The national air sports federation is putting out a tender for a one-design racing class, and I want us to win it. They need a ready-built FPV racing quadcopter that their clubs can hand to members: 3,000 a year, without pack or radio. Everyone flies the same craft. The class rule fixes 223 mm between diagonal motors and five-inch (127 mm) propellers. It runs on the clubs' four-cell packs (16.8 V full, 1,300 to 1,500 mAh, up to 180 g, XT60 plug), answers to 2.4 GHz radio and sends analogue 5.8 GHz video at 25 mW. It also has to carry an action camera of up to 120 g.

Heats last two minutes, on dry days only. I want thrust of at least eight times the weight with the pack on, 120 km/h on the straight, and quick roll. Keep it under 400 g without pack. Pilots set the view camera anywhere from 15 to 60 degrees up. The clubs' travel cases have bays 280 mm wide and 80 mm deep; the craft goes in without pack or action camera, but with propellers on and at any angle. Length is no problem.

They'll crash every weekend. I'd like the frame to survive an ordinary crash, and a broken frame must be mended at the track in ten minutes with hand tools and no soldering. Lowest bid wins, and spares are priced line by line: aim for 190 euros for the craft and no more than 3 euros for the frame spare that a crash usually calls for. We have our usual machining, moulding, printing and sheet-cutting floor and an electronics line, plus outside toolmakers, casters, platers, board makers and the hobby-parts distributors.

**Design reasoning**

**What it must lift and how hard it pulls**

I budget 360 g for the craft: about 341 g of pieces, the rest wires and the boards' small parts. With a 180 g pack and a 120 g camera it weighs 660 g, so it hovers on 0.66 × 9.81 / 4 = 1.6 N a rotor. Eight times the weight with pack alone is 8 × 0.54 × 9.81 = 42 N, or 11 N a rotor. I aim for 13 N with all four at full throttle. One or two rotors alone sag the pack less and may reach 15 N, so 15 N at the end of an arm is the frame's load case.

An ideal 127 mm disc needs about 270 W for 13 N, which is 0.10 N m at 26,000 rpm. A 2207 outrunner of 2,450 rpm a volt gives 3.9 mN m an ampere, so 0.156 N m at 40 A. The propeller then has to be 63 % efficient, which is reasonable. Direct drive needs no reducer. Thrust pulls the screw under the shaft up against the lower of two 4 × 9 × 4 mm bearings.

For speed I give the blades 3.9 inches (99 mm) of pitch at three quarters of the radius. At 26,000 rpm that advances 43 m/s, against the 33 m/s asked.

A 1,500 mAh pack emptied in two minutes gives 45 A on average. The XT60 carries 60 A lasting, so one plug and a pair of 14 AWG leads will do. Full throttle takes 160 A, for seconds only.

**Fitting the X into a 280 mm bay**

A square X puts the motors 158 mm apart sideways and sweeps 285 mm, too wide for the case. I stretch it, with the arms 38° from the centre line. The motors are then 137.3 mm apart across and 175.7 mm fore and aft, and the swept width is 264 mm.

That leaves 223 × sin 38° − 127 = 10.3 mm between left and right propeller tips. At 36° the motors' share of the roll inertia would be nearly a tenth lower, but the gap would be only 4.1 mm. Bolt play, blade stretch and arm bending could use up 3.5 mm, by estimate, which would leave 0.6 mm there and leaves 6.8 mm at 38°. Tips that touch would shatter in flight, so I give up the quicker roll.

An upright antenna on the top plate would stand 103 mm high. I lean it back to 23° above the horizontal on a small plate behind the stack, and the craft is 70 mm high.

**Arms that break and come out**

A one-piece frame saves bolts, but one broken arm then means stripping the whole craft. I use four separate arms between a 2 mm bottom plate and a 2 mm clamp plate. Two M3 bolts hold each arm in reamed 3.03 mm holes, and the roots key against one another with 0.05 mm between them. Both faces have lead-ins, so one arm shape, turned over for two corners, serves all four.

Carbon laminate is the racer's usual sheet and about seven times stiffer, but it costs several times as much. With spares priced line by line, I choose phenolic laminate for every plate and pay for carbon in the four arms only. At 15 N the moment at the outer bolt is 15 × 78 = 1,170 N mm. The section there is 14.9 mm wide less the hole, and 5 mm thick, so the stress is 24 MPa, perhaps double at the hole's edge. That would leave phenolic little margin, and I expect phenolic arms to break in an ordinary crash. For carbon I reckon on 400 MPa, about eight times the 48 MPa at the hole. At 4 mm the stress would be 56 % higher. The arm bends about 0.3 mm at the motor, where a phenolic one would bend a little over 2 mm.

All six shapes are routed from sheet, with no tooling. Routed slots have round corners, so I drill reliefs for the square tabs.

**The stack and its cage**

Four speed controllers out on the arms would add to the roll inertia and take the knocks. I put all four channels on one board in the middle, with the flight controller and video transmitter above it, on the standard 30.5 mm square with nylon spacers. All three are multilayer FR4, placed and reflowed. The screws end 26.1 mm above the clamp plate, so 30 mm standoffs leave 3.9 mm under the top plate. The standoffs are turned from 6061-T6 and anodised.

Two side plates, 27 mm apart, bridge the stack and carry the camera and the antenna plate. The camera pivots on two M2 screws in brass inserts moulded into its polycarbonate hood. On each side a lug in an arc slot stops the tilt at 10° and 75°. Under 10 g the 14 g camera pulls round with about 14 N mm, taking its centre of mass 10 mm off the pivot. Two screws at 50 N, with friction of 0.2 at a radius of 1.3 mm, hold 2 × 50 × 0.2 × 1.3 = 26 N mm. The hood's back is ABS, since it carries almost no load.

The pack lies underneath on a 3 mm rubber pad, 1.35 mm proud of the bolt heads. Its strap, up to 20 mm wide, passes between the inner nuts under the lowest board.

**Propellers**

Bought propellers sold as five-inch can run over size, and the class fixes 127 mm. At 6,000 a year of each hand, plus spares, two moulds are justified. Polycarbonate bends before it breaks. The root swells to 5 mm at the hub; I estimate 31 MPa there at 28,000 rpm, about half of yield, still to be proved by an overspeed test.

**Wires**

Motor leads run in braid on top of the arms, pass outside the standoffs and are soldered into half holes in the board's edge. The battery leads and capacitor are tied to a barbed tongue on the clamp plate, so pulling the plug doesn't load the solder. The camera leads have slack for the whole tilt. The receiver's plug has five ways, one blank, and the video plug four, so they can't be swapped. The receiver's aerial is shrunk on to a loose strip under the rear right arm, routed from 1 mm polycarbonate sheet. A plain cable tie through two slots in the strip binds it to the arm. On the tail of the tie itself, the aerial would have to be shrunk on afresh, with heat, whenever that arm is changed.

**Putting it together**

The bottom plate goes down on its outer bolts, which pilot the arms and clamp plate; the standoffs close the sandwich. The frame is turned over for the inner bolts, the pad and the aerial's strip with its tie. Then come motors, speed controller and soldering, the upper boards, the cage with camera and antenna jack, the top plate, the antenna and last the propellers.

To change an arm, the pilot takes out four motor screws and two arm bolts from below. The motor stays on its wires and the arm slides out. On the rear right arm the pilot also cuts the aerial's tie, and binds the strip to the new arm with the fresh tie packed with each spare.

**Check against the brief**

- Class sizes: met, 223 mm and 127 mm.
- Case bay: met, 264 mm wide against 280 mm and 70 mm high against 80 mm.
- Mass: 360 g estimated against 400 g; to be weighed.
- Pack, plug and action camera: met for plug and straps: an XT60, a pack strap up to 20 mm wide, and 18 mm slots in the top plate for the action camera's. The carbon arms have about eight times the strength they need at full thrust, by estimate; the frame, with its phenolic plates, must still be load-tested.
- Thrust: 52 N against 5.3 N of weight with pack is 9.8 times, by estimate; to be tested.
- 120 km/h and roll: to be flown.
- Two-minute heats: 45 A average against 60 A lasting; heating to be tested. A 1,300 mAh pack lasts the two minutes only up to 39 A on average; what a heat draws isn't shown and has to be measured in flight.
- Radio and 25 mW video: to be tested.
- Camera tilt: met, 10° to 75° against the 15° to 60° asked. The clamp is to be tested.
- Dry days: met, but nothing is sealed, so it must stay out of rain.
- Surviving a crash: missed until a crash test shows otherwise. Phenolic arms would break in an ordinary crash, so the arms are carbon, but no sum shows that they outlast one between their phenolic plates.
- Arm change: six screws and no soldering; the ten minutes are to be timed. On the rear right arm the aerial's tie is also cut and renewed; the aerial stays on its strip, so that arm takes no heat either. The strip's hold, radio range and clearance from the propellers are to be tested.
- Plate change: missed for the clamp plate, the side plates and the antenna plate. Carbon arms pass more of a crash on to the phenolic plates, which may break before them. A new bottom plate takes eight bolts, but a new clamp plate means taking off the cage and the stack, and I expect that to last more than ten minutes. Before release it must be made to outlast the arms, by thickness or material, or be redrawn to come out without the stack. The side plates are epoxied to the antenna plate, so none of the three can be changed alone: either that joint must come apart with hand tools, or the spare must be a ready-bonded cage, timed and costed. The top plate comes off with four screws. The crash test must show which piece breaks first; if it is a plate, that too has to be costed against the 3 euros.
- Price: not costed; the whole craft has to be, against the 190 euros, before we bid. Phenolic sheet, one arm shape, untooled plates and catalogue motors serve it. Carbon arms raise it, and one has to be costed against the 3 euros.

design.py (build123d, millimetres) builds the pieces and their assembly, and ends with product, the parts list, where each made piece names the folder of its shop programs. Its other words: bodies: what moves as one, the first standing still; joins: how the copies of a body hold; joints: a tree, each at 0 in the pose drawn; holds_by: the pair that keeps a setting, or hand, or load; stops: copies that meet at the end of a range; cables: drawn only; order: each copy with the way it comes from, and how far; show: about six seconds of the product at work; in_place: wound, tied or threaded where it sits; yearly: how many are made in a year; spec: the ratings, loads, sizes and flows of such a product; drives: what moves each axis; tools: tool points with their payload; balances: it walks, flies, swims or balances. Part 1 of 2:

FILE: design.py
"""FPV racing quadcopter, 223 mm stretched X. The nose points to -x, the right side to +y."""
import functools
import itertools
import math

from build123d import *

UP = (Align.CENTER, Align.CENTER, Align.MIN)
DOWN = (Align.CENTER, Align.CENTER, Align.MAX)
FLIP = Rot(X=180)

# ---- Frame. An outline is a list of corners (x, y, radius).
CARBON, PHENOLIC = "carbon fibre laminate", "phenolic laminate"
RUBBER = "rubber CR"
WHEELBASE = 223
ARM_ANGLE = 38  # from the centre line; leaves 10.3 mm between left and right propeller tips
ARM_LENGTH = WHEELBASE / 2
ARM_T, PLATE_T = 5, 2
BUTTON_HEAD = 1.65  # arm bolts and motor screws go in with threadlocker
M3_CLEAR, M2_CLEAR = 3.2, 2.2
BOLT_FIT, MOTOR_SLOT = 3.03, 3.1  # reamed for the M3 arm bolts, which locate the arms; close on the M3 motor screws
LEAD_IN = 0.3  # on bolt holes, arm roots and tabs
ROOT_WIDTH, ROOT_GAP, ROOT_TIP = 15.6, 0.05, 4  # the roots key one another under the stack; an arm slides out when its two bolts are drawn
ARM_HEAD = [(-19, 6.6, 10), (-9.5, 14.6, 8), (2, 10.6, 10), (11, 15.8, 3), (18.7, 7.3, 1.5), (11.7, 0, 6.5)]  # from the motor's axis
MOTOR_CIRCLE, SLOT_CIRCLE, SHAFT_RELIEF = 16, 19, 7  # motor foot 16 x 16 to 16 x 19
INNER_BOLT = (13.3, 7.5)  # the pack's own strap, 20 mm wide at most, passes between the nuts, under the stack
GRIP_PAD, GRIP_T, GRIP_HOLE, GRIP_CORNER = (46, 29), 3, 7, 4  # the pack lies on rubber that stands proud of the bolt heads
STACK = 30.5  # standard 30.5 x 30.5 board pattern
POST_X, POST_Y = 28.25, 18.5
CENTRE_PLATE = [(12.3, 18.3, 3), (20.4, 24.5, 1.5), (32, 22.7, 4), (35.4, 19, 3), (33.6, 14.4, 3), (27.6, 9.8, 2), (27.2, 4.6, 2), (24.2, 2.4, 1.1), (27.8, 0, 1)]
CENTRE_HOLE = 8
TONGUE_ROOT, TONGUE_HEAD, TONGUE_END, TONGUE_BARB = 28.5, 36.5, 39, 1.6  # the clamp plate's tail, to which battery leads and capacitor are tied
PRESS_NUT_HOLE, PRESS_NUT_D, PRESS_NUT_H = 4.2, 5.56, 1.5  # M3 broaching nut; its shank is as long as its body is high
TOP_PLATE = [(-16.5, 8.9, 11), (-32.3, 13.9, 3.2), (-32.3, 22.5, 4.5), (-24.5, 22.5, 12), (0, 12, 45),
             (24.5, 22.5, 12), (32.3, 22.5, 4.5), (32.3, 12, 3.2), (24, 12, 10), (15.4, 8.8, 2), (22.4, 3, 6)]
TOP_SLOTS, TOP_SLOT_Y, TOP_SLOT_W = [(-2.6, 18), (12.5, 5)], 12.2, 3.2  # (middle, length)
CHEVRON, CHEVRONS_X = [(0, 0, 1.2), (-6.1, 6, 1.7), (-8.8, 3.2, 1.7), (-5.5, 0, 0.8)], (-2.4, 9.6)
TOP_HOLE, TOP_HOLE_X = 6.5, 16.3  # for an upright SMA jack
SINK_HEAD, SINK_UNDER = 5, 0.1  # small countersunk heads; those of the stack screws lie under flush, clear of the arms
TOP_SCREW, STACK_SCREW = 8, 28
TAB, TAB_X, TAB_PLAY = 3.4, 26.3, 0.2
TOP_TAB_X = 24.2  # set in, to leave 1 mm of laminate beside the countersinks and to the edge
RELIEF, RELIEF_IN = 1, 0.25  # drilled corners let square tabs into routed slots
CAGE = 27  # between the side plates
SIDE_Y = (CAGE + PLATE_T) / 2
STANDOFF_H, STANDOFF_D, STANDOFF_WAIST, STANDOFF_END, STANDOFF_CONE, STANDOFF_EDGE = 30, 5.5, 4.7, 8.3, 0.8, 0.2
STANDOFF_THREAD, STANDOFF_DRILL = 7.5, 10

Z_BOTTOM = GRIP_T
Z_ARM = Z_BOTTOM + PLATE_T
Z_CLAMP = Z_ARM + ARM_T
Z_DECK = Z_CLAMP + PLATE_T
Z_TOP = Z_DECK + STANDOFF_H

# Side plate: x as on the craft, y up from the clamp plate.
SIDE_NOSE = [(-32.3, STANDOFF_H, 0), (-41.8, 22, 4), (-39.6, 11.5, 25), (-31, 0, 0)]
SIDE_TAIL = [(32, 0, 0), (36.2, 7.5, 20), (40.2, 17, 5), (33, STANDOFF_H, 0)]
WINDOW = [(21, 0, 0), (21, 26.9, 2.5), (12.2, 26.9, 2), (10.5, 23.2, 2)]  # rises over the stack nuts
TILT_SLOT_R, TILT_SLOT_W, TILT_SLOT_FROM, TILT_SLOT_ARC = 4.6, 2.2, 195, 75

# ---- Motor: 2207 outrunner, z from its foot
BELL_D, RING_BORE, RING_Z, RING_H = 27.8, 26, 5.8, 7.4
STATOR_D, STATOR_H, STATOR_Z, TEETH, POLES, AIR_GAP = 22, 7, 6, 12, 14, 0.2
TOOTH_W, TOOTH_TIP, YOKE_D, SLOT_MOUTH = 1.8, 0.8, 12.6, 1.2
COIL_TURNS = [(7.25, 3.3, 9.4), (8.35, 3.9, 9.8), (9.45, 4.5, 10.2)]  # (radius, width, height)
COIL_WIRE = 1.2
FOOT_H, FOOT_CORE, FOOT_W, FOOT_SLIT, RIM_Z, RIM_TOP = 3, 21.2, 10, (6.5, 1.4), 3.2, 5.3
TUBE_D, BEARING_D, BEARING_W, BEARING_RACE, BEARING_Z = 10.5, 9, 4, 5.6, (2.5, 9.5)  # two 684 bearings
SHAFT_D, STUD_D, STUD_L, SEAT_D, SEAT_Z = 4, 5, 13.5, 12, 21  # M5 x 0.8 propeller stud; it passes through the nut's nylon
COLLAR_D, COLLAR_H = 7, 1  # on the shaft, flush with the seat
SPOKES, SPOKE_W, SPOKE_TURN, CAP_Z, CAP_T, CAP_RIM, CAP_DISC = 10, 1.8, 8, 17.8, 1.4, 1, 19.2
LEAD_Z, LEAD_END = 2, 9.6  # where the three leads leave the winding
MOTOR_WIRE = 1.8  # 20 AWG silicone

# ---- Propeller: three blades, 3.9 inches of pitch at three quarters of the radius
PROP_D = 127
HUB_D, HUB_H, HUB_BORE, HUB_DRAFT, HUB_EDGE = 13.5, 7.5, (5.03, 5.15), 1, 0.3
HUB_LAND = 0.8  # the foot of the bore is the gate, and is drilled and reamed out
HUB_POCKET, HUB_POCKET_R, HUB_POCKET_H = 1.8, 4.6, 5  # cored from below, between the blades
BLADES, CAMBER, BLADE_EDGE = 3, 0.05, 0.65
# The root swells into the hub and lies near the line of the blade's pull: half of the yield stress at 28,000 rpm.
BLADE = [  # radius, leading edge y, trailing edge y, leading edge z, trailing edge z, thickness, thickness of the edges
    (5.6, 3.9, -4.4, 4.7, 2.8, 5, 2.6), (6.3, 4.6, -5, 4.9, 2.7, 5, 2.4), (7.1, 4.9, -5.4, 5.4, 2.4, 4.5, 1.8), (8.5, 5.3, -5.9, 6.2, 2, 3.9, 1.3),
    (11, 5.9, -6.7, 7.1, 1.5, 3.2, 0.9), (15, 6.3, -8, 8.2, 0.9, 2.4, 0.7),
    *((*row, BLADE_EDGE) for row in [
        (21, 6.2, -9.4, 8.8, 0.8, 1.8), (29, 5.7, -10, 8.6, 1.4, 1.5), (38, 4.8, -10, 8.1, 2.4, 1.3), (46, 3.6, -9.2, 7.5, 3.2, 1.3), (53, 2.3, -8, 7, 3.8, 1.2),
        (58, 1.1, -6.8, 6.4, 4, 1.1), (61, 0, -6.4, 5.8, 3.7, 1.1), (62.7, -1.8, -7, 5.2, 3.3, 1), (PROP_D / 2, -4.6, -7.6, 4.2, 3, 1)])]
ROOT_FLAT, TIP_FLAT = 0.9, 8  # the sections lie on cylinders, and flatten out over these lengths at the two ends
NUT_FLANGE, NUT_AF, NUT_HEX, NUT_H, NUT_RING = 10.4, 8, 4.4, 6, (7, 1)
ROTORS = [(1, 1, -1, -8), (-1, 1, 1, 35), (1, -1, 1, 63), (-1, -1, -1, -69)]  # side in x, side in y, hand (1 anticlockwise), angle

# ---- Board stack
SPACER_AF, SPACER_LOW, SPACER_H = 5.5, 5, 6
ESC_T, FC_T, VTX_T = 1.6, 1.2, 1
Z_ESC = Z_DECK + SPACER_LOW
Z_FC = Z_ESC + ESC_T + SPACER_H
Z_VTX = Z_FC + FC_T + SPACER_H
ESC_EDGE = 21
ESC_OUTLINE = [(-19.5, ESC_EDGE, 4), (19.5, ESC_EDGE, 4), (19.5, 11.5, 1), (24.5, 11.5, 1.5)]  # the tail carries the battery pads
FC_OUTLINE = [(-18, 18, 2.7), (18, 18, 2.7)]
VTX_OUTLINE = [(-18, 18, 2.7), (-12.6, 18, 2), (-9, 13, 3), (9, 13, 3), (12.6, 18, 2), (18, 18, 2.7)]
PHASE_X, PHASE_HOLE = (12.1, 7.4, 2.7), 1.8  # plated half holes in the edge, in which the motor leads lie
BEAD_D, BEAD_REACH = 3.2, 1.6
BATTERY_PAD, BATTERY_HOLE, BATTERY_WIRE = (21.2, 7.4), 2.6, 3.5  # 14 AWG silicone
CAP_D, CAP_L, CAP_PITCH, CAP_LEAD, CAP_HOLE, CAP_X, CAP_REACH, CAP_RISE = 8, 15, 3.5, 0.6, 0.8, 22.3, 3.2, 2
SADDLE_L, SADDLE_T, SADDLE_CORNER = 9, 5, 1  # rubber under the capacitor and the battery leads
POWER_TIE, POWER_TIE_HEAD, POWER_TIE_X = (3.6, 1.2), (6.2, 6.4, 4.6), 33.5  # strap: width, thickness; head: width, length, height
SH_DEPTH, SH_HIGH, SH_MOUTH, SH_GRIP, SH_TIGHT, SH_WIRE = 4.25, 2.9, (3, 1.9), 1.8, 0.04, 0.6  # JST SH, 1.0 pitch, friction lock
BOARD_Z = {"esc": (Z_ESC, ESC_T), "fc": (Z_FC, FC_T), "vtx": (Z_VTX, VTX_T)}
SOCKET_LINE = 17.2  # mouths stand back from the edge, for their soldering tabs
HARNESS_SET_BACK = 1.5  # the upper loop of the harness stays clear of the camera at full tilt
SOCKETS = {  # board, on top, ways, middle of the mouth, the way it faces
    "esc harness": ("esc", True, 8, (-SOCKET_LINE, -3), 180),
    "fc harness": ("fc", True, 8, (HARNESS_SET_BACK - SOCKET_LINE, -3), 180),
    "fc camera": ("fc", False, 3, (-8.2, SOCKET_LINE), 90),  # faces the right window, to be plugged with the cage on
    "fc video": ("fc", True, 4, (SOCKET_LINE, -7.3), 0),
    "fc receiver": ("fc", True, 5, (SOCKET_LINE, 7.3), 0),  # the fifth way is blank, so that its plug and the video plug can't be swapped
    "vtx video": ("vtx", True, 4, (SOCKET_LINE, -7.3), 0),
    "fc lamps": ("fc", True, 3, (-3.5, -SOCKET_LINE), 270),
    "fc spare": ("fc", False, 6, (0, -SOCKET_LINE), 270)}
UFL_AT, UFL_H, UFL_LEAD, UFL_TURN, COAX = (9, 8.5), 1.25, 3.5, 20, 1.13  # U.FL
RECEIVER, RECEIVER_AT, TAPE_T = (13, 10, 1), (7, 0), 0.8  # under the video transmitter
AERIAL_TIE, AERIAL_TIE_HEAD, AERIAL_TIE_AT = (2.5, 1), (4.7, 5, 3.6), 44
AERIAL_STRIP, AERIAL_FOOT, AERIAL_SLOT = (2.5, 1), 6, (3.5, 1.5)  # width, thickness; width under the arm; slots for the tie
AERIAL_FROM, AERIAL_L, AERIAL_WALL = 15, 31, 0.3  # from the arm's middle; a quarter wave at 2.4 GHz, under heat-shrink

# ---- Camera: z along the lens, y up, origin on the pivot
PIVOT_X, PIVOT_Z, CAMERA_TILT, TILT_RANGE = -34.2, Z_DECK + 19, 30, (-20, 45)  # 10 to 75 degrees up
HOOD = [(-6.3, 26, 25, 0.15, 2.4), (0.5, 25.7, 24.7, 0.15, 2.4), (2.6, 24.9, 23.9, 0.4, 1.4), (5.6, 22.7, 21.9, 0.8, 0.7),
        (8.6, 19.6, 19.2, 1.3, 0.5), (12.5, 14.8, 14.8, 1.9, 0.5)]  # z, width, height, bulge of the sides, corner radius
HOOD_ROOM = [(-6.3, 23, 22, 0.15, 1.2), (0.1, 22.7, 21.7, 0.15, 1.2), (2.2, 21.9, 20.9, 0.35, 1.2), (5, 19.8, 19, 0.8, 1.1),
             (7.8, 16.9, 16.5, 1.3, 1), (10.8, 13.4, 13.4, 1.7, 0.8)]
HOOD_RIM, HOOD_FRONT, NECK_BORE = HOOD[0][0], HOOD[-1][0], 12.4
LUG_W, LUG_H = 1.9, 1.2  # runs in the side plate's arc slot and ends the tilt both ways
LUG_ARC = TILT_SLOT_ARC - (TILT_RANGE[1] - TILT_RANGE[0])
PAD_D, INSERT_D, INSERT_L, INSERT_THREAD, PIVOT_BOSS_X = 6, 3, 4.2, 3.6, 8.3  # blind M2 inserts, moulded into the pads
INSERT_RIBS, INSERT_KNURL = 12, 0.3  # straight knurl; the screw clamps the plate on the brass itself
CASE_SCREW_X, CASE_SCREW_Y, CASE_BOSS, CASE_PILOT, CASE_PILOT_L, CASE_CLEAR = 9.2, 8.7, 3.8, 1.45, 4.8, 1.9
BACK_T, BACK_POST, BACK_LIP, BACK_PLAY = 1.2, 2, 1, 0.15
SENSOR_BOARD, HOLDER_D, HOLDER_TOP, CAMERA_SOCKET = (22, 21, 1), 14, 8, (-6.2, -4.2)
Z_SENSOR = HOOD_RIM + BACK_POST
LENS_THREAD, LENS_BACK, LENS_D, LENS_Z, LENS_FRONT, GLASS_D = 12, 3, 17.2, 16.6, 22.3, 14  # M12 x 0.5
LOCK_D, LOCK_H = 15.6, 2.2

# ---- Antenna: z along it, origin in the middle of its plate
ANTENNA_AT, ANTENNA_ANGLE = (30.5, Z_DECK + 24), 23
ANTENNA_PLATE = (5.3, 6.2)  # above and below the jack
ANTENNA_TAB, ANTENNA_BOND = 7, 0.05  # bonded into the side plates with epoxy
SMA_D, SMA_PITCH, SMA_HOLE, SMA_AF, SMA_END = 6.35, 0.706, 6.5, 8, 10  # SMA, 1/4-36
SMA_BODY, SMA_BODY_Z, SMA_FERRULE = 6, -6.8, 6.5
SMA_WASHER, SMA_NUT = 0.8, 2.4
PLUG_FROM, PLUG_TO, STEM_D = 4.6, 16, 3.4
SHRINK = [(16, 5.4), (20.5, 5.4), (21.5, 4.7), (34.5, 4.7), (35.5, 4), (38, 4)]  # z, diameter
SMALL_DISC, SMALL_DISC_Z, SMALL_DISC_T, SMALL_DISC_DISH = 11.8, 42.5, 1.8, (9.4, 6, 0.3)
PAGODA_D, PAGODA_WAIST, PAGODA_Z, PAGODA_H, PAGODA_DISC, PAGODA_GAP = 23.4, 22, 52.6, 7.2, 20, 3.4

# ---- Battery plug, which rests on the floor with a corner of its mouth, and motor lead sleeves
XT60, XT60_PITCH, XT60_COVER, XT60_CORNER = (16, 15.6, 8.2), 7.2, 11, 0.8  # XT60: length, width, height
XT60_LIP, XT60_LATCH = (1.6, 4.4, 0.7), (1.6, 7, 1)  # finger lips on the narrow sides, and the tongues that hold the cover: length, width, height
XT60_AT, XT60_TURN, XT60_DIP, XT60_ROLL = (114, -13.5), -17, 12, 125
SLEEVE = [(39.5, 1.8, 4, 10), (54, -1, 3, 8.4), (74, -0.8, 1.95, 7.4), (97, 0, 2, 9.4)]  # along the arm, outward, above the arm, width
SLEEVE_H, SLEEVE_WALL = 3.6, 0.3

QUARTERS = [(a, b) for a, b, _, _ in ROTORS]
STACK_HOLES = [(a * STACK / 2, b * STACK / 2) for a, b in QUARTERS]
POSTS = [(a * POST_X, b * POST_Y) for a, b in QUARTERS]
TABS = [(a * TAB_X, b * SIDE_Y) for a, b in QUARTERS]
TOP_TABS = [(a * TOP_TAB_X, b * SIDE_Y) for a, b in QUARTERS]
CASE_SCREWS = [(a * CASE_SCREW_X, b * CASE_SCREW_Y) for a, b in QUARTERS]


def turned(x, y, angle):
    c, s = math.cos(math.radians(angle)), math.sin(math.radians(angle))
    return x * c - y * s, x * s + y * c


def on_arm(a, b, along, outward=0):
    """Where a point of the arm in quarter (a, b) lies on the craft."""
    x, y = turned(along, outward, ARM_ANGLE)
    return a * x, b * y


INNER_BOLTS = [(a * INNER_BOLT[0], b * INNER_BOLT[1]) for a, b in QUARTERS]
ARM_HOLES = [turned(*INNER_BOLT, -ARM_ANGLE), turned(POST_X, POST_Y, -ARM_ANGLE)]
MOTOR_SCREWS = [turned(MOTOR_CIRCLE / 2, 0, 45 + 90 * k) for k in range(4)]
TAB_SLOT = (TAB + TAB_PLAY, PLATE_T + TAB_PLAY)
ANTENNA_SLOT = (PLATE_T + 2 * ANTENNA_BOND, ANTENNA_TAB + 2 * ANTENNA_BOND)
SIDE_PIVOT = (PIVOT_X, PIVOT_Z - Z_DECK)
SIDE_ANTENNA = (ANTENNA_AT[0], ANTENNA_AT[1] - Z_DECK)
Z_CAP, Z_TIED = Z_ESC + ESC_T + CAP_RISE, Z_DECK + SADDLE_T + BATTERY_WIRE / 2  # the battery leads lie on the saddle, against the capacitor
TIED_Y = math.sqrt(((CAP_D + BATTERY_WIRE) / 2) ** 2 - (Z_CAP - Z_TIED) ** 2)
TONGUE = TIED_Y + BATTERY_WIRE / 2  # half its width


def both_sides(half):
    """Corners on one side of the x axis, followed by their mirror images."""
    return [*half, *((x, -y, r) for x, y, r in reversed(half) if y)]


def outline(corners):
    with BuildSketch() as sketch:
        area = sum(p[0] * q[1] - q[0] * p[1] for p, q in zip(corners, [*corners[1:], corners[0]]))
        Polygon(*[c[:2] for c in corners][::1 if area > 0 else -1], align=None)
        for x, y, r in corners:
            if r:
                fillet(sketch.vertices().sort_by_distance((x, y, 0))[0], r)
    return sketch.sketch


def relief_corners(w, h):
    return [(a * (w / 2 - RELIEF_IN), b * (h / 2 - RELIEF_IN)) for a, b in QUARTERS]


def tab_slot(w, h):
    with BuildSketch() as slot:
        Rectangle(w, h)
        with Locations(*relief_corners(w, h)):
            Circle(RELIEF / 2)
    return slot.sketch


def section(points):
    """Half a section (radius, z), to be revolved."""
    with BuildSketch(Plane.XZ) as half:
        Polygon(*points, align=None)
    return half.sketch


def hexagon(across, z=0):
    with BuildSketch(Plane.XY.offset(z)) as sketch:
        RegularPolygon(across / 2, 6, major_radius=False)
    return sketch.sketch


def ring(outside, bore, height, z=0):
    with BuildPart() as part:
        with BuildSketch(Plane.XY.offset(z)):
            Circle(outside / 2)
            Circle(bore / 2, mode=Mode.SUBTRACT)
        extrude(amount=height)
    return part.part


def hex_nut(across, bore, height, z=0):
    corner, edge = 0.58 * across, 0.05 * across
    with BuildPart() as nut:
        revolve(section([(bore / 2, z), (across / 2, z), (corner, z + edge), (corner, z + height - edge), (across / 2, z + height), (bore / 2, z + height)]), Axis.Z)
        extrude(hexagon(across * 1.001, z), height, mode=Mode.INTERSECT)
    return nut.part


# ---------------------------------------------------------------- frame
def bevels(lines, *levels):
    """What the lead-ins take off straight edges (from, to), at each of these heights."""
    side = LEAD_IN * math.sqrt(2)
    with BuildPart() as cut:
        for (p, q), z in itertools.product(lines, levels):
            along = Vector(*q) - Vector(*p)
            with BuildSketch(Plane((*p, z), x_dir=(0, 0, 1), z_dir=along)):
                Rectangle(side, side, rotation=45)
            extrude(amount=along.length)
    return cut.part


ROOT = [turned(x, y, -ARM_ANGLE) for x, y in [(ROOT_WIDTH / 2 / math.sin(math.radians(ARM_ANGLE)), ROOT_GAP / 2), (ROOT_TIP, ROOT_GAP / 2),
                                               (ROOT_GAP / 2, ROOT_TIP), (ROOT_GAP / 2, ROOT_WIDTH / 2 / math.cos(math.radians(ARM_ANGLE)))]]
ROOT_FACES = [ROOT[:2], ROOT[2:]]
ARM_CORNERS = [(x, y, 1) for x, y in ROOT] + both_sides([(ARM_LENGTH + u, v, r) for u, v, r in ARM_HEAD])


def make_arm():
    with BuildPart() as arm:
        with BuildSketch():
            add(outline(ARM_CORNERS))
            with Locations((ARM_LENGTH, 0)):
                Circle(SHAFT_RELIEF / 2, mode=Mode.SUBTRACT)
                with PolarLocations((MOTOR_CIRCLE + SLOT_CIRCLE) / 4, 4, 45):
                    SlotCenterToCenter((SLOT_CIRCLE - MOTOR_CIRCLE) / 2, MOTOR_SLOT, mode=Mode.SUBTRACT)
        extrude(amount=ARM_T)
        with Locations(*[Pos(x, y) * face for x, y in ARM_HOLES for face in (Pos(0, 0, ARM_T), FLIP)]):
            CounterSinkHole(BOLT_FIT / 2, BOLT_FIT / 2 + LEAD_IN, counter_sink_angle=90)
        add(bevels(ROOT_FACES, 0, ARM_T), mode=Mode.SUBTRACT)
    return arm.part


CENTRE_FRONT = [(-x, y, r) for x, y, r in reversed(CENTRE_PLATE)]
BOTTOM_CORNERS = both_sides([*CENTRE_FRONT, *CENTRE_PLATE])
CLAMP_CORNERS = both_sides([*CENTRE_FRONT, *CENTRE_PLATE[:5], (TONGUE_ROOT, CENTRE_PLATE[5][1] + 0.7, 2), (TONGUE_ROOT, TONGUE, 1.1), (TONGUE_HEAD, TONGUE, 1.1),
                            (TONGUE_HEAD, TONGUE + TONGUE_BARB, 0.4), (TONGUE_END, TONGUE + TONGUE_BARB, 1.5)])
TOP_CORNERS = both_sides(TOP_PLATE)


def make_bottom_plate():
    """The face with the lead-ins is the one under the bolt heads."""
    with BuildPart() as plate:
        with BuildSketch():
            add(outline(BOTTOM_CORNERS))
            Circle(CENTRE_HOLE / 2, mode=Mode.SUBTRACT)
        extrude(amount=PLATE_T)
        with Locations(*[(x, y, PLATE_T) for x, y in (*INNER_BOLTS, *POSTS)]):
            CounterSinkHole(BOLT_FIT / 2, BOLT_FIT / 2 + LEAD_IN, counter_sink_angle=90)
    return plate.part


def make_clamp_plate():
    """The countersunk face is the one that lies on the arms."""
    with BuildPart() as plate:
        with BuildSketch():
            add(outline(CLAMP_CORNERS))
            Circle(CENTRE_HOLE / 2, mode=Mode.SUBTRACT)
            with Locations(*INNER_BOLTS):
                Circle(PRESS_NUT_HOLE / 2, mode=Mode.SUBTRACT)
            with Locations(*TABS):
                add(tab_slot(*TAB_SLOT), mode=Mode.SUBTRACT)
        extrude(amount=PLATE_T)
        with Locations(*[(x, y, PLATE_T) for x, y in POSTS]):
            CounterSinkHole(BOLT_FIT / 2, BOLT_FIT / 2 + LEAD_IN, counter_sink_angle=90)
        with Locations(*[(x, y, PLATE_T) for x, y in STACK_HOLES]):
            CounterSinkHole(M3_CLEAR / 2, SINK_HEAD / 2 + SINK_UNDER, counter_sink_angle=90)
    return plate.part


def make_battery_pad():
    with BuildPart() as pad:
        with BuildSketch():
            RectangleRounded(*GRIP_PAD, GRIP_CORNER)
            with Locations(*INNER_BOLTS):
                Circle(GRIP_HOLE / 2, mode=Mode.SUBTRACT)
        extrude(amount=GRIP_T)
    return pad.part


def make_top_plate():
    with BuildPart() as plate:
        with BuildSketch():
            add(outline(TOP_CORNERS))
            for x, length in TOP_SLOTS:
                with Locations((x, TOP_SLOT_Y), (x, -TOP_SLOT_Y)):
                    SlotOverall(length, TOP_SLOT_W, mode=Mode.SUBTRACT)
            with Locations(*[(x, 0) for x in CHEVRONS_X]):
                add(outline(both_sides(CHEVRON)), mode=Mode.SUBTRACT)
            with Locations((TOP_HOLE_X, 0)):
                Circle(TOP_HOLE / 2, mode=Mode.SUBTRACT)
            with Locations(*TOP_TABS):
                add(tab_slot(*TAB_SLOT), mode=Mode.SUBTRACT)
        extrude(amount=PLATE_T)
        with Locations(*[(x, y, PLATE_T) for x, y in POSTS]):
            CounterSinkHole(M3_CLEAR / 2, SINK_HEAD / 2, counter_sink_angle=90)
    return plate.part


def tab(x, y, heading, width=TAB):
    """Corners of a tab with led-in corners, walked anticlockwise; it stands on (x, y) and points along heading."""
    half = [(0, -width / 2), (PLATE_T - LEAD_IN, -width / 2), (PLATE_T, LEAD_IN - width / 2)]
    return [(x + u, y + v, 0) for u, v in (turned(u, v, heading) for u, v, _ in both_sides([(u, v, 0) for u, v in half]))]


def tab_end(x, y, heading, width=TAB):
    return [(x + u, y + v) for u, v in (turned(PLATE_T, side * width / 2, heading) for side in (1, -1))]


SIDE_TABS = [(-TAB_X, 0, -90), (TAB_X, 0, -90), (TOP_TAB_X, STANDOFF_H, 90), (-TOP_TAB_X, STANDOFF_H, 90)]
SIDE_TAB_ENDS = [tab_end(*place) for place in SIDE_TABS]
SIDE_RELIEFS = [(x + side * (TAB / 2 + RELIEF_IN), y + math.copysign(RELIEF_IN, heading)) for x, y, heading in SIDE_TABS for side in (1, -1)]
SIDE_CORNERS = [*SIDE_NOSE, *tab(*SIDE_TABS[0]), *((-x, y, r) for x, y, r in WINDOW), *reversed(WINDOW), *tab(*SIDE_TABS[1]),
                *SIDE_TAIL, *tab(*SIDE_TABS[2]), *tab(*SIDE_TABS[3])]


def make_side_plate():
    with BuildPart() as plate:
        with BuildSketch():
            add(outline(SIDE_CORNERS))
            with Locations(*SIDE_RELIEFS):
                Circle(RELIEF / 2, mode=Mode.SUBTRACT)
            with Locations(SIDE_PIVOT):
                Circle(M2_CLEAR / 2, mode=Mode.SUBTRACT)
                SlotArc(Edge.make_circle(TILT_SLOT_R, start_angle=TILT_SLOT_FROM, end_angle=TILT_SLOT_FROM + TILT_SLOT_ARC), TILT_SLOT_W, mode=Mode.SUBTRACT)
            with Locations(Location(SIDE_ANTENNA, ANTENNA_ANGLE)):
                add(tab_slot(*ANTENNA_SLOT), mode=Mode.SUBTRACT)
        extrude(amount=PLATE_T / 2, both=True)
        add(bevels(SIDE_TAB_ENDS, -PLATE_T / 2, PLATE_T / 2), mode=Mode.SUBTRACT)
    return plate.part


ANTENNA_RELIEFS = [(a * (CAGE / 2 + RELIEF_IN), b * (ANTENNA_TAB / 2 + RELIEF_IN)) for a, b in QUARTERS]
ANTENNA_TAB_ENDS = [tab_end(side * CAGE / 2, 0, 90 - 90 * side, ANTENNA_TAB) for side in (1, -1)]
ANTENNA_HALF = [(CAGE / 2, -ANTENNA_PLATE[1], 0.5), *tab(CAGE / 2, 0, 0, ANTENNA_TAB), (CAGE / 2, ANTENNA_PLATE[0], 0.5)]
ANTENNA_CORNERS = [*ANTENNA_HALF, *((-x, y, r) for x, y, r in reversed(ANTENNA_HALF))]


def make_antenna_plate():
    with BuildPart() as plate:
        with BuildSketch():
            add(outline(ANTENNA_CORNERS))
            with Locations(*ANTENNA_RELIEFS):
                Circle(RELIEF / 2, mode=Mode.SUBTRACT)
            Circle(SMA_HOLE / 2, mode=Mode.SUBTRACT)
        extrude(amount=PLATE_T / 2, both=True)
        add(bevels(ANTENNA_TAB_ENDS, -PLATE_T / 2, PLATE_T / 2), mode=Mode.SUBTRACT)
    return plate.part


def make_standoff():
    r, waist, top = STANDOFF_D / 2, STANDOFF_WAIST / 2, STANDOFF_H
    lower = [(0, 0), (r - STANDOFF_EDGE, 0), (r, STANDOFF_EDGE), (r, STANDOFF_END), (waist, STANDOFF_END + STANDOFF_CONE)]
    bore = [(0, 0), (1.65, 0), (1.5, 0.15), (1.5, STANDOFF_THREAD), (1.25, STANDOFF_THREAD), (1.25, STANDOFF_DRILL), (0, STANDOFF_DRILL + 0.75)]  # M3
    with BuildPart() as standoff:
        revolve(section([*lower, *((x, top - z) for x, z in reversed(lower))]), Axis.Z)
        revolve(section(bore), Axis.Z, mode=Mode.SUBTRACT)
        revolve(section([(x, top - z) for x, z in bore]), Axis.Z, mode=Mode.SUBTRACT)
    return standoff.part


# ---------------------------------------------------------------- propellers
BLADE_ROWS = [BLADE[0], *(tuple(a + (b - a) * t for a, b in zip(p, q)) for p, q in zip(BLADE, BLADE[1:]) for t in (0.25, 0.75)), BLADE[-1]]  # eased, for a fair loft


def camber_line(row, hand, lift=0):
    """Points from the trailing to the leading edge; lift 1 gives the upper face, -1 the lower."""
    r, lead_y, trail_y, lead_z, trail_z, thick, edge = row
    wrap, points = min(1, (r - BLADE[0][0]) / ROOT_FLAT, (PROP_D / 2 - r) / TIP_FLAT), []
    for t in (0, 0.2, 0.4, 0.6, 0.8, 1):
        belly = 4 * t * (1 - t)
        swell = edge + (thick - edge) * belly * (0.7 + 0.6 * t)
        y, z = trail_y + (lead_y - trail_y) * t, trail_z + (lead_z - trail_z) * t + CAMBER * (lead_y - trail_y) * belly
        points.append(Vector(math.sqrt(r ** 2 - wrap * y ** 2 - (1 - wrap) * trail_y ** 2), hand * y, z + lift * swell / 2))
    return points


def chord_spline(points):
    return Edge.make_spline(points, parameters=list(range(len(points))))


@functools.cache
def blade(hand):
    wires = []
    for row in BLADE_ROWS:
        upper, lower = camber_line(row, hand, 1), camber_line(row, hand, -1)[::-1]
        wires.append(Wire([chord_spline(upper), Edge.make_line(upper[-1], lower[0]), chord_spline(lower), Edge.make_line(lower[-1], upper[0])]))
    return Solid.make_loft(wires)


def drafted(d, height):
    with BuildPart() as cone:
        Cone(d / 2, d / 2 - height * math.tan(math.radians(HUB_DRAFT)), height, align=UP)
    return cone.part


def hub():
    with BuildPart() as boss:
        add(drafted(HUB_D, HUB_H))
        fillet(boss.edges().group_by(Axis.Z)[-1], HUB_EDGE)
    return boss.part


def hub_bore():
    fit, mouth = (d / 2 for d in HUB_BORE)  # M5 propeller stud
    with BuildPart() as bore:
        revolve(section([(0, 0), (fit, 0), (fit, HUB_LAND), (mouth, HUB_H), (0, HUB_H)]), Axis.Z)
    return bore.part


def propeller(hand):
    with BuildPart() as prop:
        add(hub())
        with PolarLocations(0, BLADES):
            add(blade(hand))
        add(hub_bore(), mode=Mode.SUBTRACT)
        with PolarLocations(HUB_POCKET_R, BLADES, 180 / BLADES):
            add(drafted(HUB_POCKET, HUB_POCKET_H), mode=Mode.SUBTRACT)
    return prop.part


def make_propeller_ccw():
    return propeller(1)


def make_propeller_cw():
    return propeller(-1)


def make_prop_nut():
    crown = NUT_AF / 2 - 0.1
    with BuildPart() as nut:
        revolve(section([(0, 0), (NUT_FLANGE / 2, 0), (NUT_FLANGE / 2, 0.6), (crown, 1.3), (crown, NUT_H - 0.4), (crown - 0.4, NUT_H), (0, NUT_H)]), Axis.Z)
        add(hex_nut(NUT_AF, STUD_D, NUT_HEX))
        Cylinder(STUD_D / 2, NUT_H, align=UP, mode=Mode.SUBTRACT)
        with Locations((0, 0, NUT_H)):
            Cylinder(NUT_RING[0] / 2 - 0.2, NUT_RING[1], align=DOWN, mode=Mode.SUBTRACT)  # the crown is rolled over the insert
        add(make_prop_nut_insert(), mode=Mode.SUBTRACT)
    return nut.part


def make_prop_nut_insert():
    return ring(NUT_RING[0], STUD_D, NUT_RING[1] - 0.2, NUT_H - NUT_RING[1])


# ---------------------------------------------------------------- motor (bought); its leads leave toward -x
def make_motor_base():
    r, tube_top = BELL_D / 2 - 0.1, BEARING_Z[1] + BEARING_W
    with BuildPart() as base:
        revolve(section([(0, 0), (r - 1.1, 0), (r, RIM_Z - 0.6), (r, RIM_Z), (r - 1.4, RIM_Z), (r - 1.4, FOOT_H), (0, FOOT_H)]), Axis.Z)
        with BuildSketch():
            Rectangle(BELL_D, FOOT_W)
            Rectangle(FOOT_W, BELL_D)
            Circle(FOOT_CORE / 2)
        extrude(amount=RIM_Z, mode=Mode.INTERSECT)
        add(ring(2 * r, 2 * r - 2.8, RIM_TOP - RIM_Z, RIM_Z))
        Cylinder(TUBE_D / 2, tube_top, align=UP)
        Cylinder(YOKE_D / 2 - 0.2, STATOR_Z, align=UP)  # shoulder under the stator
        with PolarLocations(r, 4):
            with Locations((0, 0, LEAD_Z)):
                Box(5.4, *FOOT_SLIT, mode=Mode.SUBTRACT)
        with Locations((-r, 0, LEAD_Z - MOTOR_WIRE / 2 - 0.2)):
            Box(2 * r - YOKE_D, FOOT_SLIT[0], MOTOR_WIRE + 0.6, align=UP, mode=Mode.SUBTRACT)  # way out for the leads
        Cylinder(BEARING_D / 2 - 0.7, tube_top, align=UP, mode=Mode.SUBTRACT)
        Cylinder(BEARING_D / 2, BEARING_Z[0] + BEARING_W, align=UP, mode=Mode.SUBTRACT)
        with Locations((0, 0, BEARING_Z[1])):
            Cylinder(BEARING_D / 2, BEARING_W, align=UP, mode=Mode.SUBTRACT)
        with Locations(*MOTOR_SCREWS):
            Cylinder(1.5, FOOT_H, align=UP, mode=Mode.SUBTRACT)
    return base.part


def make_stator_core():
    with BuildPart() as core:
        with BuildSketch(Plane.XY.offset(STATOR_Z)):
            Circle(STATOR_D / 2)
            Circle(STATOR_D / 2 - TOOTH_TIP, mode=Mode.SUBTRACT)
            with PolarLocations(STATOR_D / 2, TEETH, 180 / TEETH):
                Rectangle(4 * TOOTH_TIP, SLOT_MOUTH, mode=Mode.SUBTRACT)
            with PolarLocations(STATOR_D / 4, TEETH):
                Rectangle(STATOR_D / 2 - TOOTH_TIP, TOOTH_W)
            Circle(YOKE_D / 2)
            Circle(TUBE_D / 2, mode=Mode.SUBTRACT)
        extrude(amount=STATOR_H)
    return core.part


def make_winding():
    middle = STATOR_Z + STATOR_H / 2
    with BuildPart() as coil:
        for r, width, height in COIL_TURNS:
            with BuildSketch(Plane.YZ.offset(r)):
                with Locations((0, middle)):
                    RectangleRounded(width, height, 1.4)
                    Rectangle(TOOTH_W, STATOR_H, mode=Mode.SUBTRACT)
            extrude(amount=COIL_WIRE / 2, both=True)
    low = middle - COIL_TURNS[-1][2] / 2
    with BuildPart() as winding:
        with PolarLocations(0, TEETH):
            add(coil.part)
        add(ring(2 * COIL_TURNS[1][0] + 0.6, 2 * COIL_TURNS[0][0], 0.8, low - 0.2))  # links between the coils
        with Locations((1.3 - LEAD_END, 0, LEAD_Z - MOTOR_WIRE / 2)):
            Box(2.6, 3 * MOTOR_WIRE + 0.4, low + 0.1 - LEAD_Z + MOTOR_WIRE / 2, align=UP)  # splices to the three leads
    return winding.part


def make_bearing_outer():
    return ring(BEARING_D, BEARING_RACE + 0.2, BEARING_W)


def make_bearing_inner():
    return ring(BEARING_RACE, SHAFT_D, BEARING_W)


def make_bell_cap():
    r, low, under = BELL_D / 2, RING_Z + RING_H, CAP_Z - CAP_T
    boss = BEARING_Z[1] + BEARING_W
    with BuildSketch(Plane.XY.offset(low + CAP_RIM)) as windows:
        Circle(r + 1)
        Circle(CAP_DISC / 2, mode=Mode.SUBTRACT)
        with PolarLocations(r, SPOKES):
            Rectangle(r, SPOKE_W, mode=Mode.SUBTRACT)
        fillet([v for v in windows.vertices() if math.hypot(v.X, v.Y) < r], 1)
    with BuildPart() as cap:
        revolve(section([(SHAFT_D / 2, boss), (BEARING_RACE / 2, boss), (BEARING_RACE / 2 + 1.2, under), (r - 1.9, under), (r - 1.3, under - 0.6),
                         (r - 1.3, low), (r, low), (r, CAP_Z - 0.8), (r - 0.8, CAP_Z), (SEAT_D / 2 + 0.8, CAP_Z), (SEAT_D / 2, CAP_Z + 0.8),
                         (SEAT_D / 2, SEAT_Z - 0.3), (SEAT_D / 2 - 0.3, SEAT_Z), (COLLAR_D / 2, SEAT_Z), (COLLAR_D / 2, SEAT_Z - COLLAR_H), (SHAFT_D / 2, SEAT_Z - COLLAR_H)]), Axis.Z)
        extrude(windows.sketch, CAP_Z, mode=Mode.SUBTRACT)
        with BuildSketch(Plane.XY.offset(CAP_Z)):
            with PolarLocations(CAP_DISC / 2 - 1.6, SPOKES, 180 / SPOKES):
                RectangleRounded(1.6, 3, 0.7)
        extrude(amount=-0.6, mode=Mode.SUBTRACT)
    return cap.part


def make_flux_ring():
    with BuildPart() as flux:
        add(ring(BELL_D, RING_BORE, RING_H, RING_Z))
        chamfer(flux.edges().filter_by(GeomType.CIRCLE).group_by(SortBy.RADIUS)[-1], 0.2)
    return flux.part


def make_magnet():
    inside = STATOR_D / 2 + AIR_GAP
    with BuildPart() as magnet:
        revolve(section([(inside, STATOR_Z), (RING_BORE / 2, STATOR_Z), (RING_BORE / 2, STATOR_Z + STATOR_H), (inside, STATOR_Z + STATOR_H)]), Axis.Z, 0.8 * 360 / POLES)
    return magnet.part


def make_motor_shaft():
    top = SEAT_Z + STUD_L
    with BuildPart() as shaft:
        revolve(section([(0, BEARING_Z[0] + 5), (1.25, BEARING_Z[0] + 5), (1.25, BEARING_Z[0]), (SHAFT_D / 2, BEARING_Z[0]), (SHAFT_D / 2, SEAT_Z - COLLAR_H),
                         (COLLAR_D / 2, SEAT_Z - COLLAR_H), (COLLAR_D / 2, SEAT_Z), (STUD_D / 2, SEAT_Z), (STUD_D / 2, top - 0.3), (STUD_D / 2 - 0.3, top), (0, top)]), Axis.Z)
    return shaft.part


def make_shaft_shim():
    return ring(BEARING_RACE, 2.5, 0.3, BEARING_Z[0] - 0.3)


def make_shaft_screw():
    with BuildPart() as screw:
        with Locations((0, 0, BEARING_Z[0] - 0.3)):
            Cylinder(1.25, 4.5, align=UP)
            Cylinder(BEARING_RACE / 2, 1.4, align=DOWN)
        extrude(hexagon(1.5, BEARING_Z[0] - 1.7), 1.1, mode=Mode.SUBTRACT)
    return screw.part


def make_sleeve():
    """Braid over the three leads of a motor, in the arm's own directions."""
    with BuildPart() as sleeve:
        for wall, mode in ((0, Mode.ADD), (SLEEVE_WALL, Mode.SUBTRACT)):
            for u, v, z, width in SLEEVE:
                with BuildSketch(Plane.YZ.offset(u)):
                    with Locations((v, z)):
                        SlotOverall(width - 2 * wall, SLEEVE_H - 2 * wall)
            loft(mode=mode)
    return sleeve.part


def make_sleeve_mirrored():
    with BuildPart() as sleeve:
        add(mirror(make_sleeve(), Plane.XZ, mode=Mode.PRIVATE))
    return sleeve.part


# ---------------------------------------------------------------- boards and what is soldered to them
PHASE_PADS = [(a * x, b * ESC_EDGE) for a, b in QUARTERS for x in PHASE_X]
BATTERY_PADS = [(BATTERY_PAD[0], b * BATTERY_PAD[1]) for b in (1, -1)]  # plus, minus
CAP_PADS = [(CAP_X, b * CAP_PITCH / 2) for b in (1, -1)]


def bare_board(half, thickness, holes=()):
    with BuildPart() as board:
        with BuildSketch():
            add(outline(both_sides(half)))
            for places, d in ((STACK_HOLES, M3_CLEAR), *holes):
                with Locations(*places):
                    Circle(d / 2, mode=Mode.SUBTRACT)
        extrude(amount=thickness)
    return board.part


def make_speed_controller():
    return bare_board(ESC_OUTLINE, ESC_T, [(PHASE_PADS, PHASE_HOLE), (BATTERY_PADS, BATTERY_HOLE), (CAP_PADS, CAP_HOLE)])


def make_flight_controller():
    return bare_board(FC_OUTLINE, FC_T)


def make_video_transmitter():
    return bare_board(VTX_OUTLINE, VTX_T)


def make_motor_joint():
    """The bead of solder that fills a plated half hole and wraps its pad; +y is outward, the edge is y = 0."""
    with BuildPart() as bead:
        with Locations((0, BEAD_REACH - BEAD_D / 2, ESC_T / 2)):
            Sphere(BEAD_D / 2)
        Box(2 * BEAD_D, BEAD_D, ESC_T, align=(Align.CENTER, Align.MAX, Align.MIN), mode=Mode.SUBTRACT)
        Cylinder(PHASE_HOLE / 2 - 0.02, ESC_T, align=UP)
    return bead.part


def make_battery_joint():
    with BuildPart() as joint:
        Box(4.6, BATTERY_WIRE + 0.6, BATTERY_WIRE + 0.2, align=UP)
        fillet(joint.edges().filter_by(Axis.X).group_by(Axis.Z)[-1], BATTERY_WIRE / 2)
        Cylinder(BATTERY_HOLE / 2 - 0.05, ESC_T, align=DOWN)
    return joint.part


def make_capacitor():
    """Lies behind the board on bent leads; the origin is on the board between their holes."""
    with BuildPart() as cap:
        with BuildSketch(Plane.YZ.offset(CAP_REACH)):
            with Locations((0, CAP_RISE)):
                Circle(CAP_D / 2)
        extrude(amount=CAP_L)
        fillet(cap.edges().filter_by(GeomType.CIRCLE), 0.5)
        for y in (CAP_PITCH / 2, -CAP_PITCH / 2):
            with BuildLine():
                FilletPolyline((0, y, -ESC_T - 0.5), (0, y, CAP_RISE), (CAP_REACH + 1, y, CAP_RISE), radius=1)
            with BuildSketch(Plane.XY.offset(-ESC_T - 0.5)):
                with Locations((0, y)):
                    Circle(CAP_LEAD / 2)
            sweep()
    return cap.part


def make_saddle():
    with BuildPart() as saddle:
        with BuildSketch():
            RectangleRounded(SADDLE_L, 2 * TONGUE, SADDLE_CORNER)
        extrude(amount=SADDLE_T)
    return saddle.part


def tie_loop(corners, width, thickness):
    """A cable tie's strap, drawn tight round a bundle with these corners (y, z, r)."""
    with BuildPart() as loop:
        with BuildSketch(Plane.YZ):
            add(outline(corners))
            offset(amount=thickness)
            add(outline(corners), mode=Mode.SUBTRACT)
        extrude(amount=width / 2, both=True)
    return loop.part


def make_power_tie():
    """Round the tongue, the saddle, both leads and the capacitor; its head hangs under the tongue."""
    slope = math.atan2(Z_CAP - Z_TIED, TIED_Y) + math.asin((CAP_D - BATTERY_WIRE) / (CAP_D + BATTERY_WIRE))
    peak = Z_CAP - Z_CLAMP + CAP_D / 2 / math.cos(slope)
    half = [(TONGUE, 0, 0), (TONGUE, peak - TONGUE * math.tan(slope), BATTERY_WIRE / 2)]
    with BuildPart() as tie:
        Box(*POWER_TIE_HEAD, align=DOWN)
        fillet(tie.edges().filter_by(Axis.Z), 1)
        add(tie_loop([*half, (0, peak, CAP_D / 2), *((-y, z, r) for y, z, r in reversed(half))], *POWER_TIE))
    return tie.part


ARM_TAPER = (ROOT[0][1] + ARM_HEAD[0][1]) / (ROOT[0][0] - ARM_LENGTH - ARM_HEAD[0][0])
AERIAL_TIE_HALF = -ROOT[0][1] - ARM_TAPER * (AERIAL_TIE_AT - AERIAL_TIE[0] / 2 - ROOT[0][0])
AERIAL_BESIDE = (AERIAL_STRIP[0] + COAX) / 2  # the aerial lies along the strip's inner edge


def make_aerial_tie():
    """Round the arm, which runs along x, and the aerial's strip under it."""
    width, length, height = AERIAL_TIE_HEAD
    with BuildPart() as tie:
        with Locations((0, AERIAL_TIE_HALF + height / 2)):
            Box(width, height, length)
        fillet(tie.edges().filter_by(Axis.Y), 1)
        low, high = -ARM_T / 2 - AERIAL_STRIP[1], ARM_T / 2
        add(tie_loop([(a * AERIAL_TIE_HALF, z, 0) for a, z in ((1, low), (1, high), (-1, high), (-1, low))], *AERIAL_TIE))
    return tie.part


def make_aerial_strip():
    """Lies across the arm's underside and reaches toward +y; the tie passes through a slot on each side of the arm."""
    width, thickness = AERIAL_STRIP
    slot_y = AERIAL_TIE_HALF + AERIAL_TIE[1] / 2
    end = slot_y + AERIAL_SLOT[1] / 2 + 1.5
    half = [(AERIAL_FOOT / 2, -end, 0.5), (AERIAL_FOOT / 2, end, 0.5), (width / 2, end, 1), (width / 2, AERIAL_FROM + AERIAL_L, 0.5)]
    with BuildPart() as strip:
        with BuildSketch():
            add(outline([*half, *((-x, y, r) for x, y, r in reversed(half))]))
            with Locations((0, slot_y), (0, -slot_y)):
                SlotOverall(*AERIAL_SLOT, mode=Mode.SUBTRACT)
        extrude(amount=thickness / 2, both=True)
    return strip.part


def make_aerial_sleeve():
    with BuildPart() as sleeve:
        with BuildSketch(Plane.XZ.offset(-AERIAL_FROM)):
            with Locations((-COAX / 2, 0)):
                RectangleRounded(AERIAL_STRIP[0] + COAX + 2 * AERIAL_WALL, COAX + 2 * AERIAL_WALL, 0.5)
            Rectangle(*AERIAL_STRIP, mode=Mode.SUBTRACT)
            with Locations((-AERIAL_BESIDE + 0.05, 0)):
                Circle(COAX / 2 + 0.05, mode=Mode.SUBTRACT)
        extrude(amount=-AERIAL_L)
    return sleeve.part


def make_socket(ways):
    """JST SH side-entry socket on z = 0, its mouth at x = 0 facing +x."""
    with BuildPart() as socket:
        Box(SH_DEPTH, ways + 2, SH_HIGH, align=(Align.MAX, Align.CENTER, Align.MIN))
        with Locations((0, 0, SH_HIGH / 2)):
            Box(SH_MOUTH[0], ways + 0.8, SH_MOUTH[1], align=(Align.MAX, Align.CENTER, Align.CENTER), mode=Mode.SUBTRACT)
            with Locations((0, 0, -SH_MOUTH[1] / 2)):
                Box(SH_MOUTH[0], ways - 1, 0.4, align=(Align.MAX, Align.CENTER, Align.CENTER), mode=Mode.SUBTRACT)  # keyway
    return socket.part


def make_plug(ways):
    with BuildPart() as plug:
        with Locations((0, 0, SH_HIGH / 2)):
            Box(SH_MOUTH[0], ways + 0.8 + SH_TIGHT, SH_MOUTH[1] + SH_TIGHT, align=(Align.MAX, Align.CENTER, Align.CENTER))
            Box(SH_GRIP, ways + 2, SH_HIGH - 0.3, align=(Align.MIN, Align.CENTER, Align.CENTER))
            with Locations((0, 0, -SH_MOUTH[1] / 2)):
                Box(SH_MOUTH[0], ways - 1, 0.4, align=(Align.MAX, Align.CENTER, Align.CENTER))  # key
    return plug.part


def make_coax_socket():
    with BuildPart() as socket:
        Box(2.6, 2.6, 0.35, align=UP)
        Cylinder(1, UFL_H, align=UP)
    return socket.part

def make_coax_plug():
    with BuildPart() as plug:
        with Locations((0, 0, 0.35)):
            Cylinder(1.4, 2, align=UP)
        with Locations((0, 0, UFL_H + 0.4)):
            Box(UFL_LEAD, 1.6, 1.3, align=(Align.MIN, Align.CENTER, Align.CENTER))
        Cylinder(0.98, UFL_H, align=UP, mode=Mode.SUBTRACT)
    return plug.part


def make_receiver_tape():
    with BuildPart() as tape:
        Box(*RECEIVER[:2], TAPE_T, align=UP)
    return tape.part


def make_receiver():
    with BuildPart() as receiver:
        Box(*RECEIVER, align=UP)
        with Locations((-2, 0, RECEIVER[2])):
            Box(4, 4, 0.9, align=UP)  # radio chip
    return receiver.part


# ---------------------------------------------------------------- camera
def cushion(z, width, height, bulge, radius):
    """A section of the hood: four bulged sides and rounded corners."""
    x, y = width / 2 - bulge, height / 2 - bulge
    corners = [(x, -y), (x, y), (-x, y), (-x, -y)]
    with BuildSketch(Plane.XY.offset(z)) as sketch:
        with BuildLine():
            for p, q in zip(corners, corners[1:] + corners[:1]):
                SagittaArc(p, q, -bulge)
        make_face()
        fillet(sketch.vertices(), radius)
    return sketch.sketch


def hood_form(rows):
    """A drafted box, and the pyramid on it."""
    with BuildPart() as form:
        loft([cushion(*row) for row in rows[:2]])
        loft([cushion(*row) for row in rows[1:]])
    return form.part


@functools.cache
def hood_room():
    """What the hood leaves free: the room, less bosses, plus pilot holes and the neck's bore."""
    seat = Z_SENSOR + SENSOR_BOARD[2]
    with BuildPart() as room:
        add(hood_form(HOOD_ROOM))
        with BuildSketch(Plane.XY.offset(seat)):
            with Locations(*[(x + math.copysign(CASE_BOSS / 2, x), y + math.copysign(CASE_BOSS / 2, y)) for x, y in CASE_SCREWS]):
                RectangleRounded(2 * CASE_BOSS, 2 * CASE_BOSS, CASE_BOSS / 2)
            with Locations((PIVOT_BOSS_X + PAD_D / 2, 0), (-PIVOT_BOSS_X - PAD_D / 2, 0)):
                RectangleRounded(PAD_D, PAD_D, 1)
        extrude(amount=HOOD_FRONT, taper=-1, mode=Mode.SUBTRACT)
        with Locations(*[(x, y, seat) for x, y in CASE_SCREWS]):
            Cylinder(CASE_PILOT / 2, CASE_PILOT_L, align=UP)
        Cylinder(NECK_BORE / 2, HOOD_FRONT, align=UP)
    return room.part


INSERTS = [Pos(side * CAGE / 2, 0) * Rot(Y=90 * side) for side in (-1, 1)]


def insert_room():
    with BuildPart() as room:
        with BuildSketch():
            Polygon(*[turned(INSERT_D / 2 + INSERT_KNURL * (k % 2 - 0.5), 0, 180 * k / INSERT_RIBS) for k in range(2 * INSERT_RIBS)], align=None)
        extrude(amount=-INSERT_L)
    return room.part


@functools.cache
def hood_outside():
    with BuildPart() as hood:
        add(hood_form(HOOD))
        with BuildSketch(Plane.YZ):
            low, high = -TILT_SLOT_R - LUG_W, PAD_D / 2
            add(outline([(low - 0.2, HOOD_RIM, 0), (high + 0.2, HOOD_RIM, 0), (high, high, 2), (low, high, 2)]))
        extrude(amount=CAGE / 2, both=True)  # friction pads
        with BuildSketch(Plane.YZ):
            SlotArc(Edge.make_circle(TILT_SLOT_R, start_angle=180, end_angle=180 + LUG_ARC), LUG_W)
        extrude(amount=CAGE / 2 + LUG_H, both=True)
    return hood.part


def make_camera_hood():
    with BuildPart() as hood:
        add(hood_outside())
        add(hood_room(), mode=Mode.SUBTRACT)
        with Locations(*INSERTS):
            add(insert_room(), mode=Mode.SUBTRACT)
    return hood.part


def make_camera_back():
    _, width, height, bulge, radius = HOOD[0]
    lip_w, lip_h = (size - 2 * (BACK_PLAY + bulge) for size in HOOD_ROOM[0][1:3])
    with BuildPart() as back:
        extrude(cushion(HOOD_RIM, width, height, bulge, radius), -BACK_T)
        with BuildSketch(Plane.XY.offset(HOOD_RIM)):
            RectangleRounded(lip_w, lip_h, CASE_BOSS / 2)
            RectangleRounded(lip_w - 2 * BACK_LIP, lip_h - 2 * BACK_LIP, 1, mode=Mode.SUBTRACT)
        extrude(amount=BACK_LIP)
        with Locations(*[(x, y, HOOD_RIM) for x, y in CASE_SCREWS]):
            Cylinder(CASE_BOSS / 2 - 0.1, BACK_POST, align=UP)
            Cylinder(CASE_CLEAR / 2, 2 * (BACK_POST + BACK_T), mode=Mode.SUBTRACT)
        with BuildSketch(Plane.XY.offset(HOOD_RIM)):
            with Locations(CAMERA_SOCKET):
                RectangleRounded(5.6, SH_HIGH + 0.6, 0.4)
        extrude(amount=-BACK_T, mode=Mode.SUBTRACT)
    return back.part


CAMERA_MOUTH = Plane((CAMERA_SOCKET[0], CAMERA_SOCKET[1] - SH_HIGH / 2, Z_SENSOR - SH_DEPTH), x_dir=(0, 0, -1), z_dir=(0, 1, 0)).location


def make_camera_board():
    face = Z_SENSOR + SENSOR_BOARD[2]
    with BuildPart() as board:
        with BuildSketch(Plane.XY.offset(Z_SENSOR)):
            RectangleRounded(*SENSOR_BOARD[:2], 1.5)
            with Locations(*CASE_SCREWS):
                Circle(CASE_CLEAR / 2, mode=Mode.SUBTRACT)
        extrude(amount=SENSOR_BOARD[2])
        add(ring(HOLDER_D, LENS_THREAD, HOLDER_TOP - face, face))  # M12 lens holder
        with Locations((0, 0, face)):
            Box(7, 7, 1.2, align=UP)  # image sensor
        add(CAMERA_MOUTH * make_socket(3))
    return board.part


def make_lens_barrel():
    r, thread = LENS_D / 2, LENS_THREAD / 2
    with BuildPart() as barrel:
        revolve(section([(3, LENS_BACK), (thread, LENS_BACK), (thread, LENS_Z - 1), (r - 0.8, LENS_Z - 0.6), (r, LENS_Z), (r, LENS_FRONT - 0.4), (r - 0.4, LENS_FRONT),
                         (GLASS_D / 2 - 0.3, LENS_FRONT), (GLASS_D / 2 - 0.3, LENS_FRONT - 0.35), (GLASS_D / 2, LENS_FRONT - 0.45), (GLASS_D / 2, LENS_FRONT - 2), (3, LENS_FRONT - 2)]), Axis.Z)
    return barrel.part


def make_lens_glass():
    with BuildPart() as glass:
        with BuildSketch(Plane.XZ):
            with BuildLine():
                Polyline((0, LENS_FRONT + 0.6), (0, LENS_FRONT - 2), (GLASS_D / 2, LENS_FRONT - 2), (GLASS_D / 2, LENS_FRONT - 0.5))
                TangentArc((0, LENS_FRONT + 0.6), (GLASS_D / 2, LENS_FRONT - 0.5), tangent=(1, 0))
            make_face()
        revolve(axis=Axis.Z)
    return glass.part


def make_lock_ring():
    with BuildPart() as lock:
        with BuildSketch(Plane.XY.offset(HOOD_FRONT)):
            Circle(LOCK_D / 2)
            Circle(LENS_THREAD / 2, mode=Mode.SUBTRACT)
            for start in (-35, 85, 205):
                with PolarLocations(LOCK_D / 2, 5, start, 80):
                    Circle(0.55, mode=Mode.SUBTRACT)  # three groups of finger notches
        extrude(amount=LOCK_H)
    return lock.part


# ---------------------------------------------------------------- antenna and pigtail (bought)
def make_sma_jack():
    with BuildPart() as jack:
        revolve(section([(0, SMA_BODY_Z), (2.7, SMA_BODY_Z), (2.7, -PLATE_T / 2), (SMA_D / 2, -PLATE_T / 2), (SMA_D / 2, SMA_END), (0, SMA_END)]), Axis.Z)
        add(hex_nut(SMA_AF, 2, 2, -PLATE_T / 2 - 2))
        with Locations((0, 0, SMA_BODY_Z)):
            Box(SMA_BODY, SMA_BODY, SMA_BODY - 0.6)
            Cylinder(1.4, SMA_FERRULE, rotation=(0, 90, 0), align=UP)
    return jack.part


def make_sma_washer():
    return ring(9.4, SMA_HOLE, SMA_WASHER, PLATE_T / 2)


def make_sma_nut():
    return hex_nut(SMA_AF, SMA_D, SMA_NUT, PLATE_T / 2 + SMA_WASHER)


def make_antenna_plug():
    with BuildPart() as plug:
        add(ring(SMA_AF - 0.2, SMA_D, 2.5, PLUG_FROM))
        add(hex_nut(SMA_AF, SMA_D, PLUG_TO - PLUG_FROM - 3.5, PLUG_FROM + 2.5))
        add(ring(SMA_AF - 1, STEM_D, PLUG_TO - SMA_END, SMA_END))
    return plug.part


def make_antenna_stem():
    top = PAGODA_Z + PAGODA_GAP + 2.6
    with BuildPart() as stem:
        with Locations((0, 0, SMA_END)):
            Cylinder(STEM_D / 2, top - SMA_END, align=UP)
        for z in (SMALL_DISC_Z, PAGODA_Z + 0.6):
            with Locations((0, 0, z)):
                Cone(STEM_D / 2, STEM_D / 2 + 0.9, 1.6, align=DOWN)  # solder fillets under the discs
    return stem.part


def make_antenna_sleeve():
    with BuildPart() as sleeve:
        revolve(section([(STEM_D / 2, SHRINK[0][0]), *((d / 2, z) for z, d in SHRINK), (STEM_D / 2, SHRINK[-1][0])]), Axis.Z)
    return sleeve.part


def make_antenna_small_disc():
    with BuildPart() as disc:
        add(ring(SMALL_DISC, STEM_D, SMALL_DISC_T, SMALL_DISC_Z))
        fillet(disc.edges().filter_by(GeomType.CIRCLE).group_by(SortBy.RADIUS)[-1], 0.6)
        add(ring(*SMALL_DISC_DISH, SMALL_DISC_Z), mode=Mode.SUBTRACT)  # leaves a raised rim
    return disc.part


def make_antenna_disc():
    return ring(PAGODA_DISC, STEM_D, 1)


def make_antenna_cap():
    r, top = PAGODA_D / 2, PAGODA_Z + PAGODA_H
    with BuildPart() as cap:
        with BuildSketch(Plane.XZ):
            with BuildLine():
                Polyline((r, top - 1), (r - 0.2, top - 0.3), (r - 0.9, top), (0, top), (0, top - 1), (PAGODA_DISC / 2, top - 1), (PAGODA_DISC / 2, PAGODA_Z),
                         (r - 0.9, PAGODA_Z), (r - 0.2, PAGODA_Z + 0.3), (r, PAGODA_Z + 1))
                ThreePointArc((r, PAGODA_Z + 1), (PAGODA_WAIST / 2, PAGODA_Z + PAGODA_H / 2), (r, top - 1))
            make_face()
        revolve(axis=Axis.Z)
    return cap.part
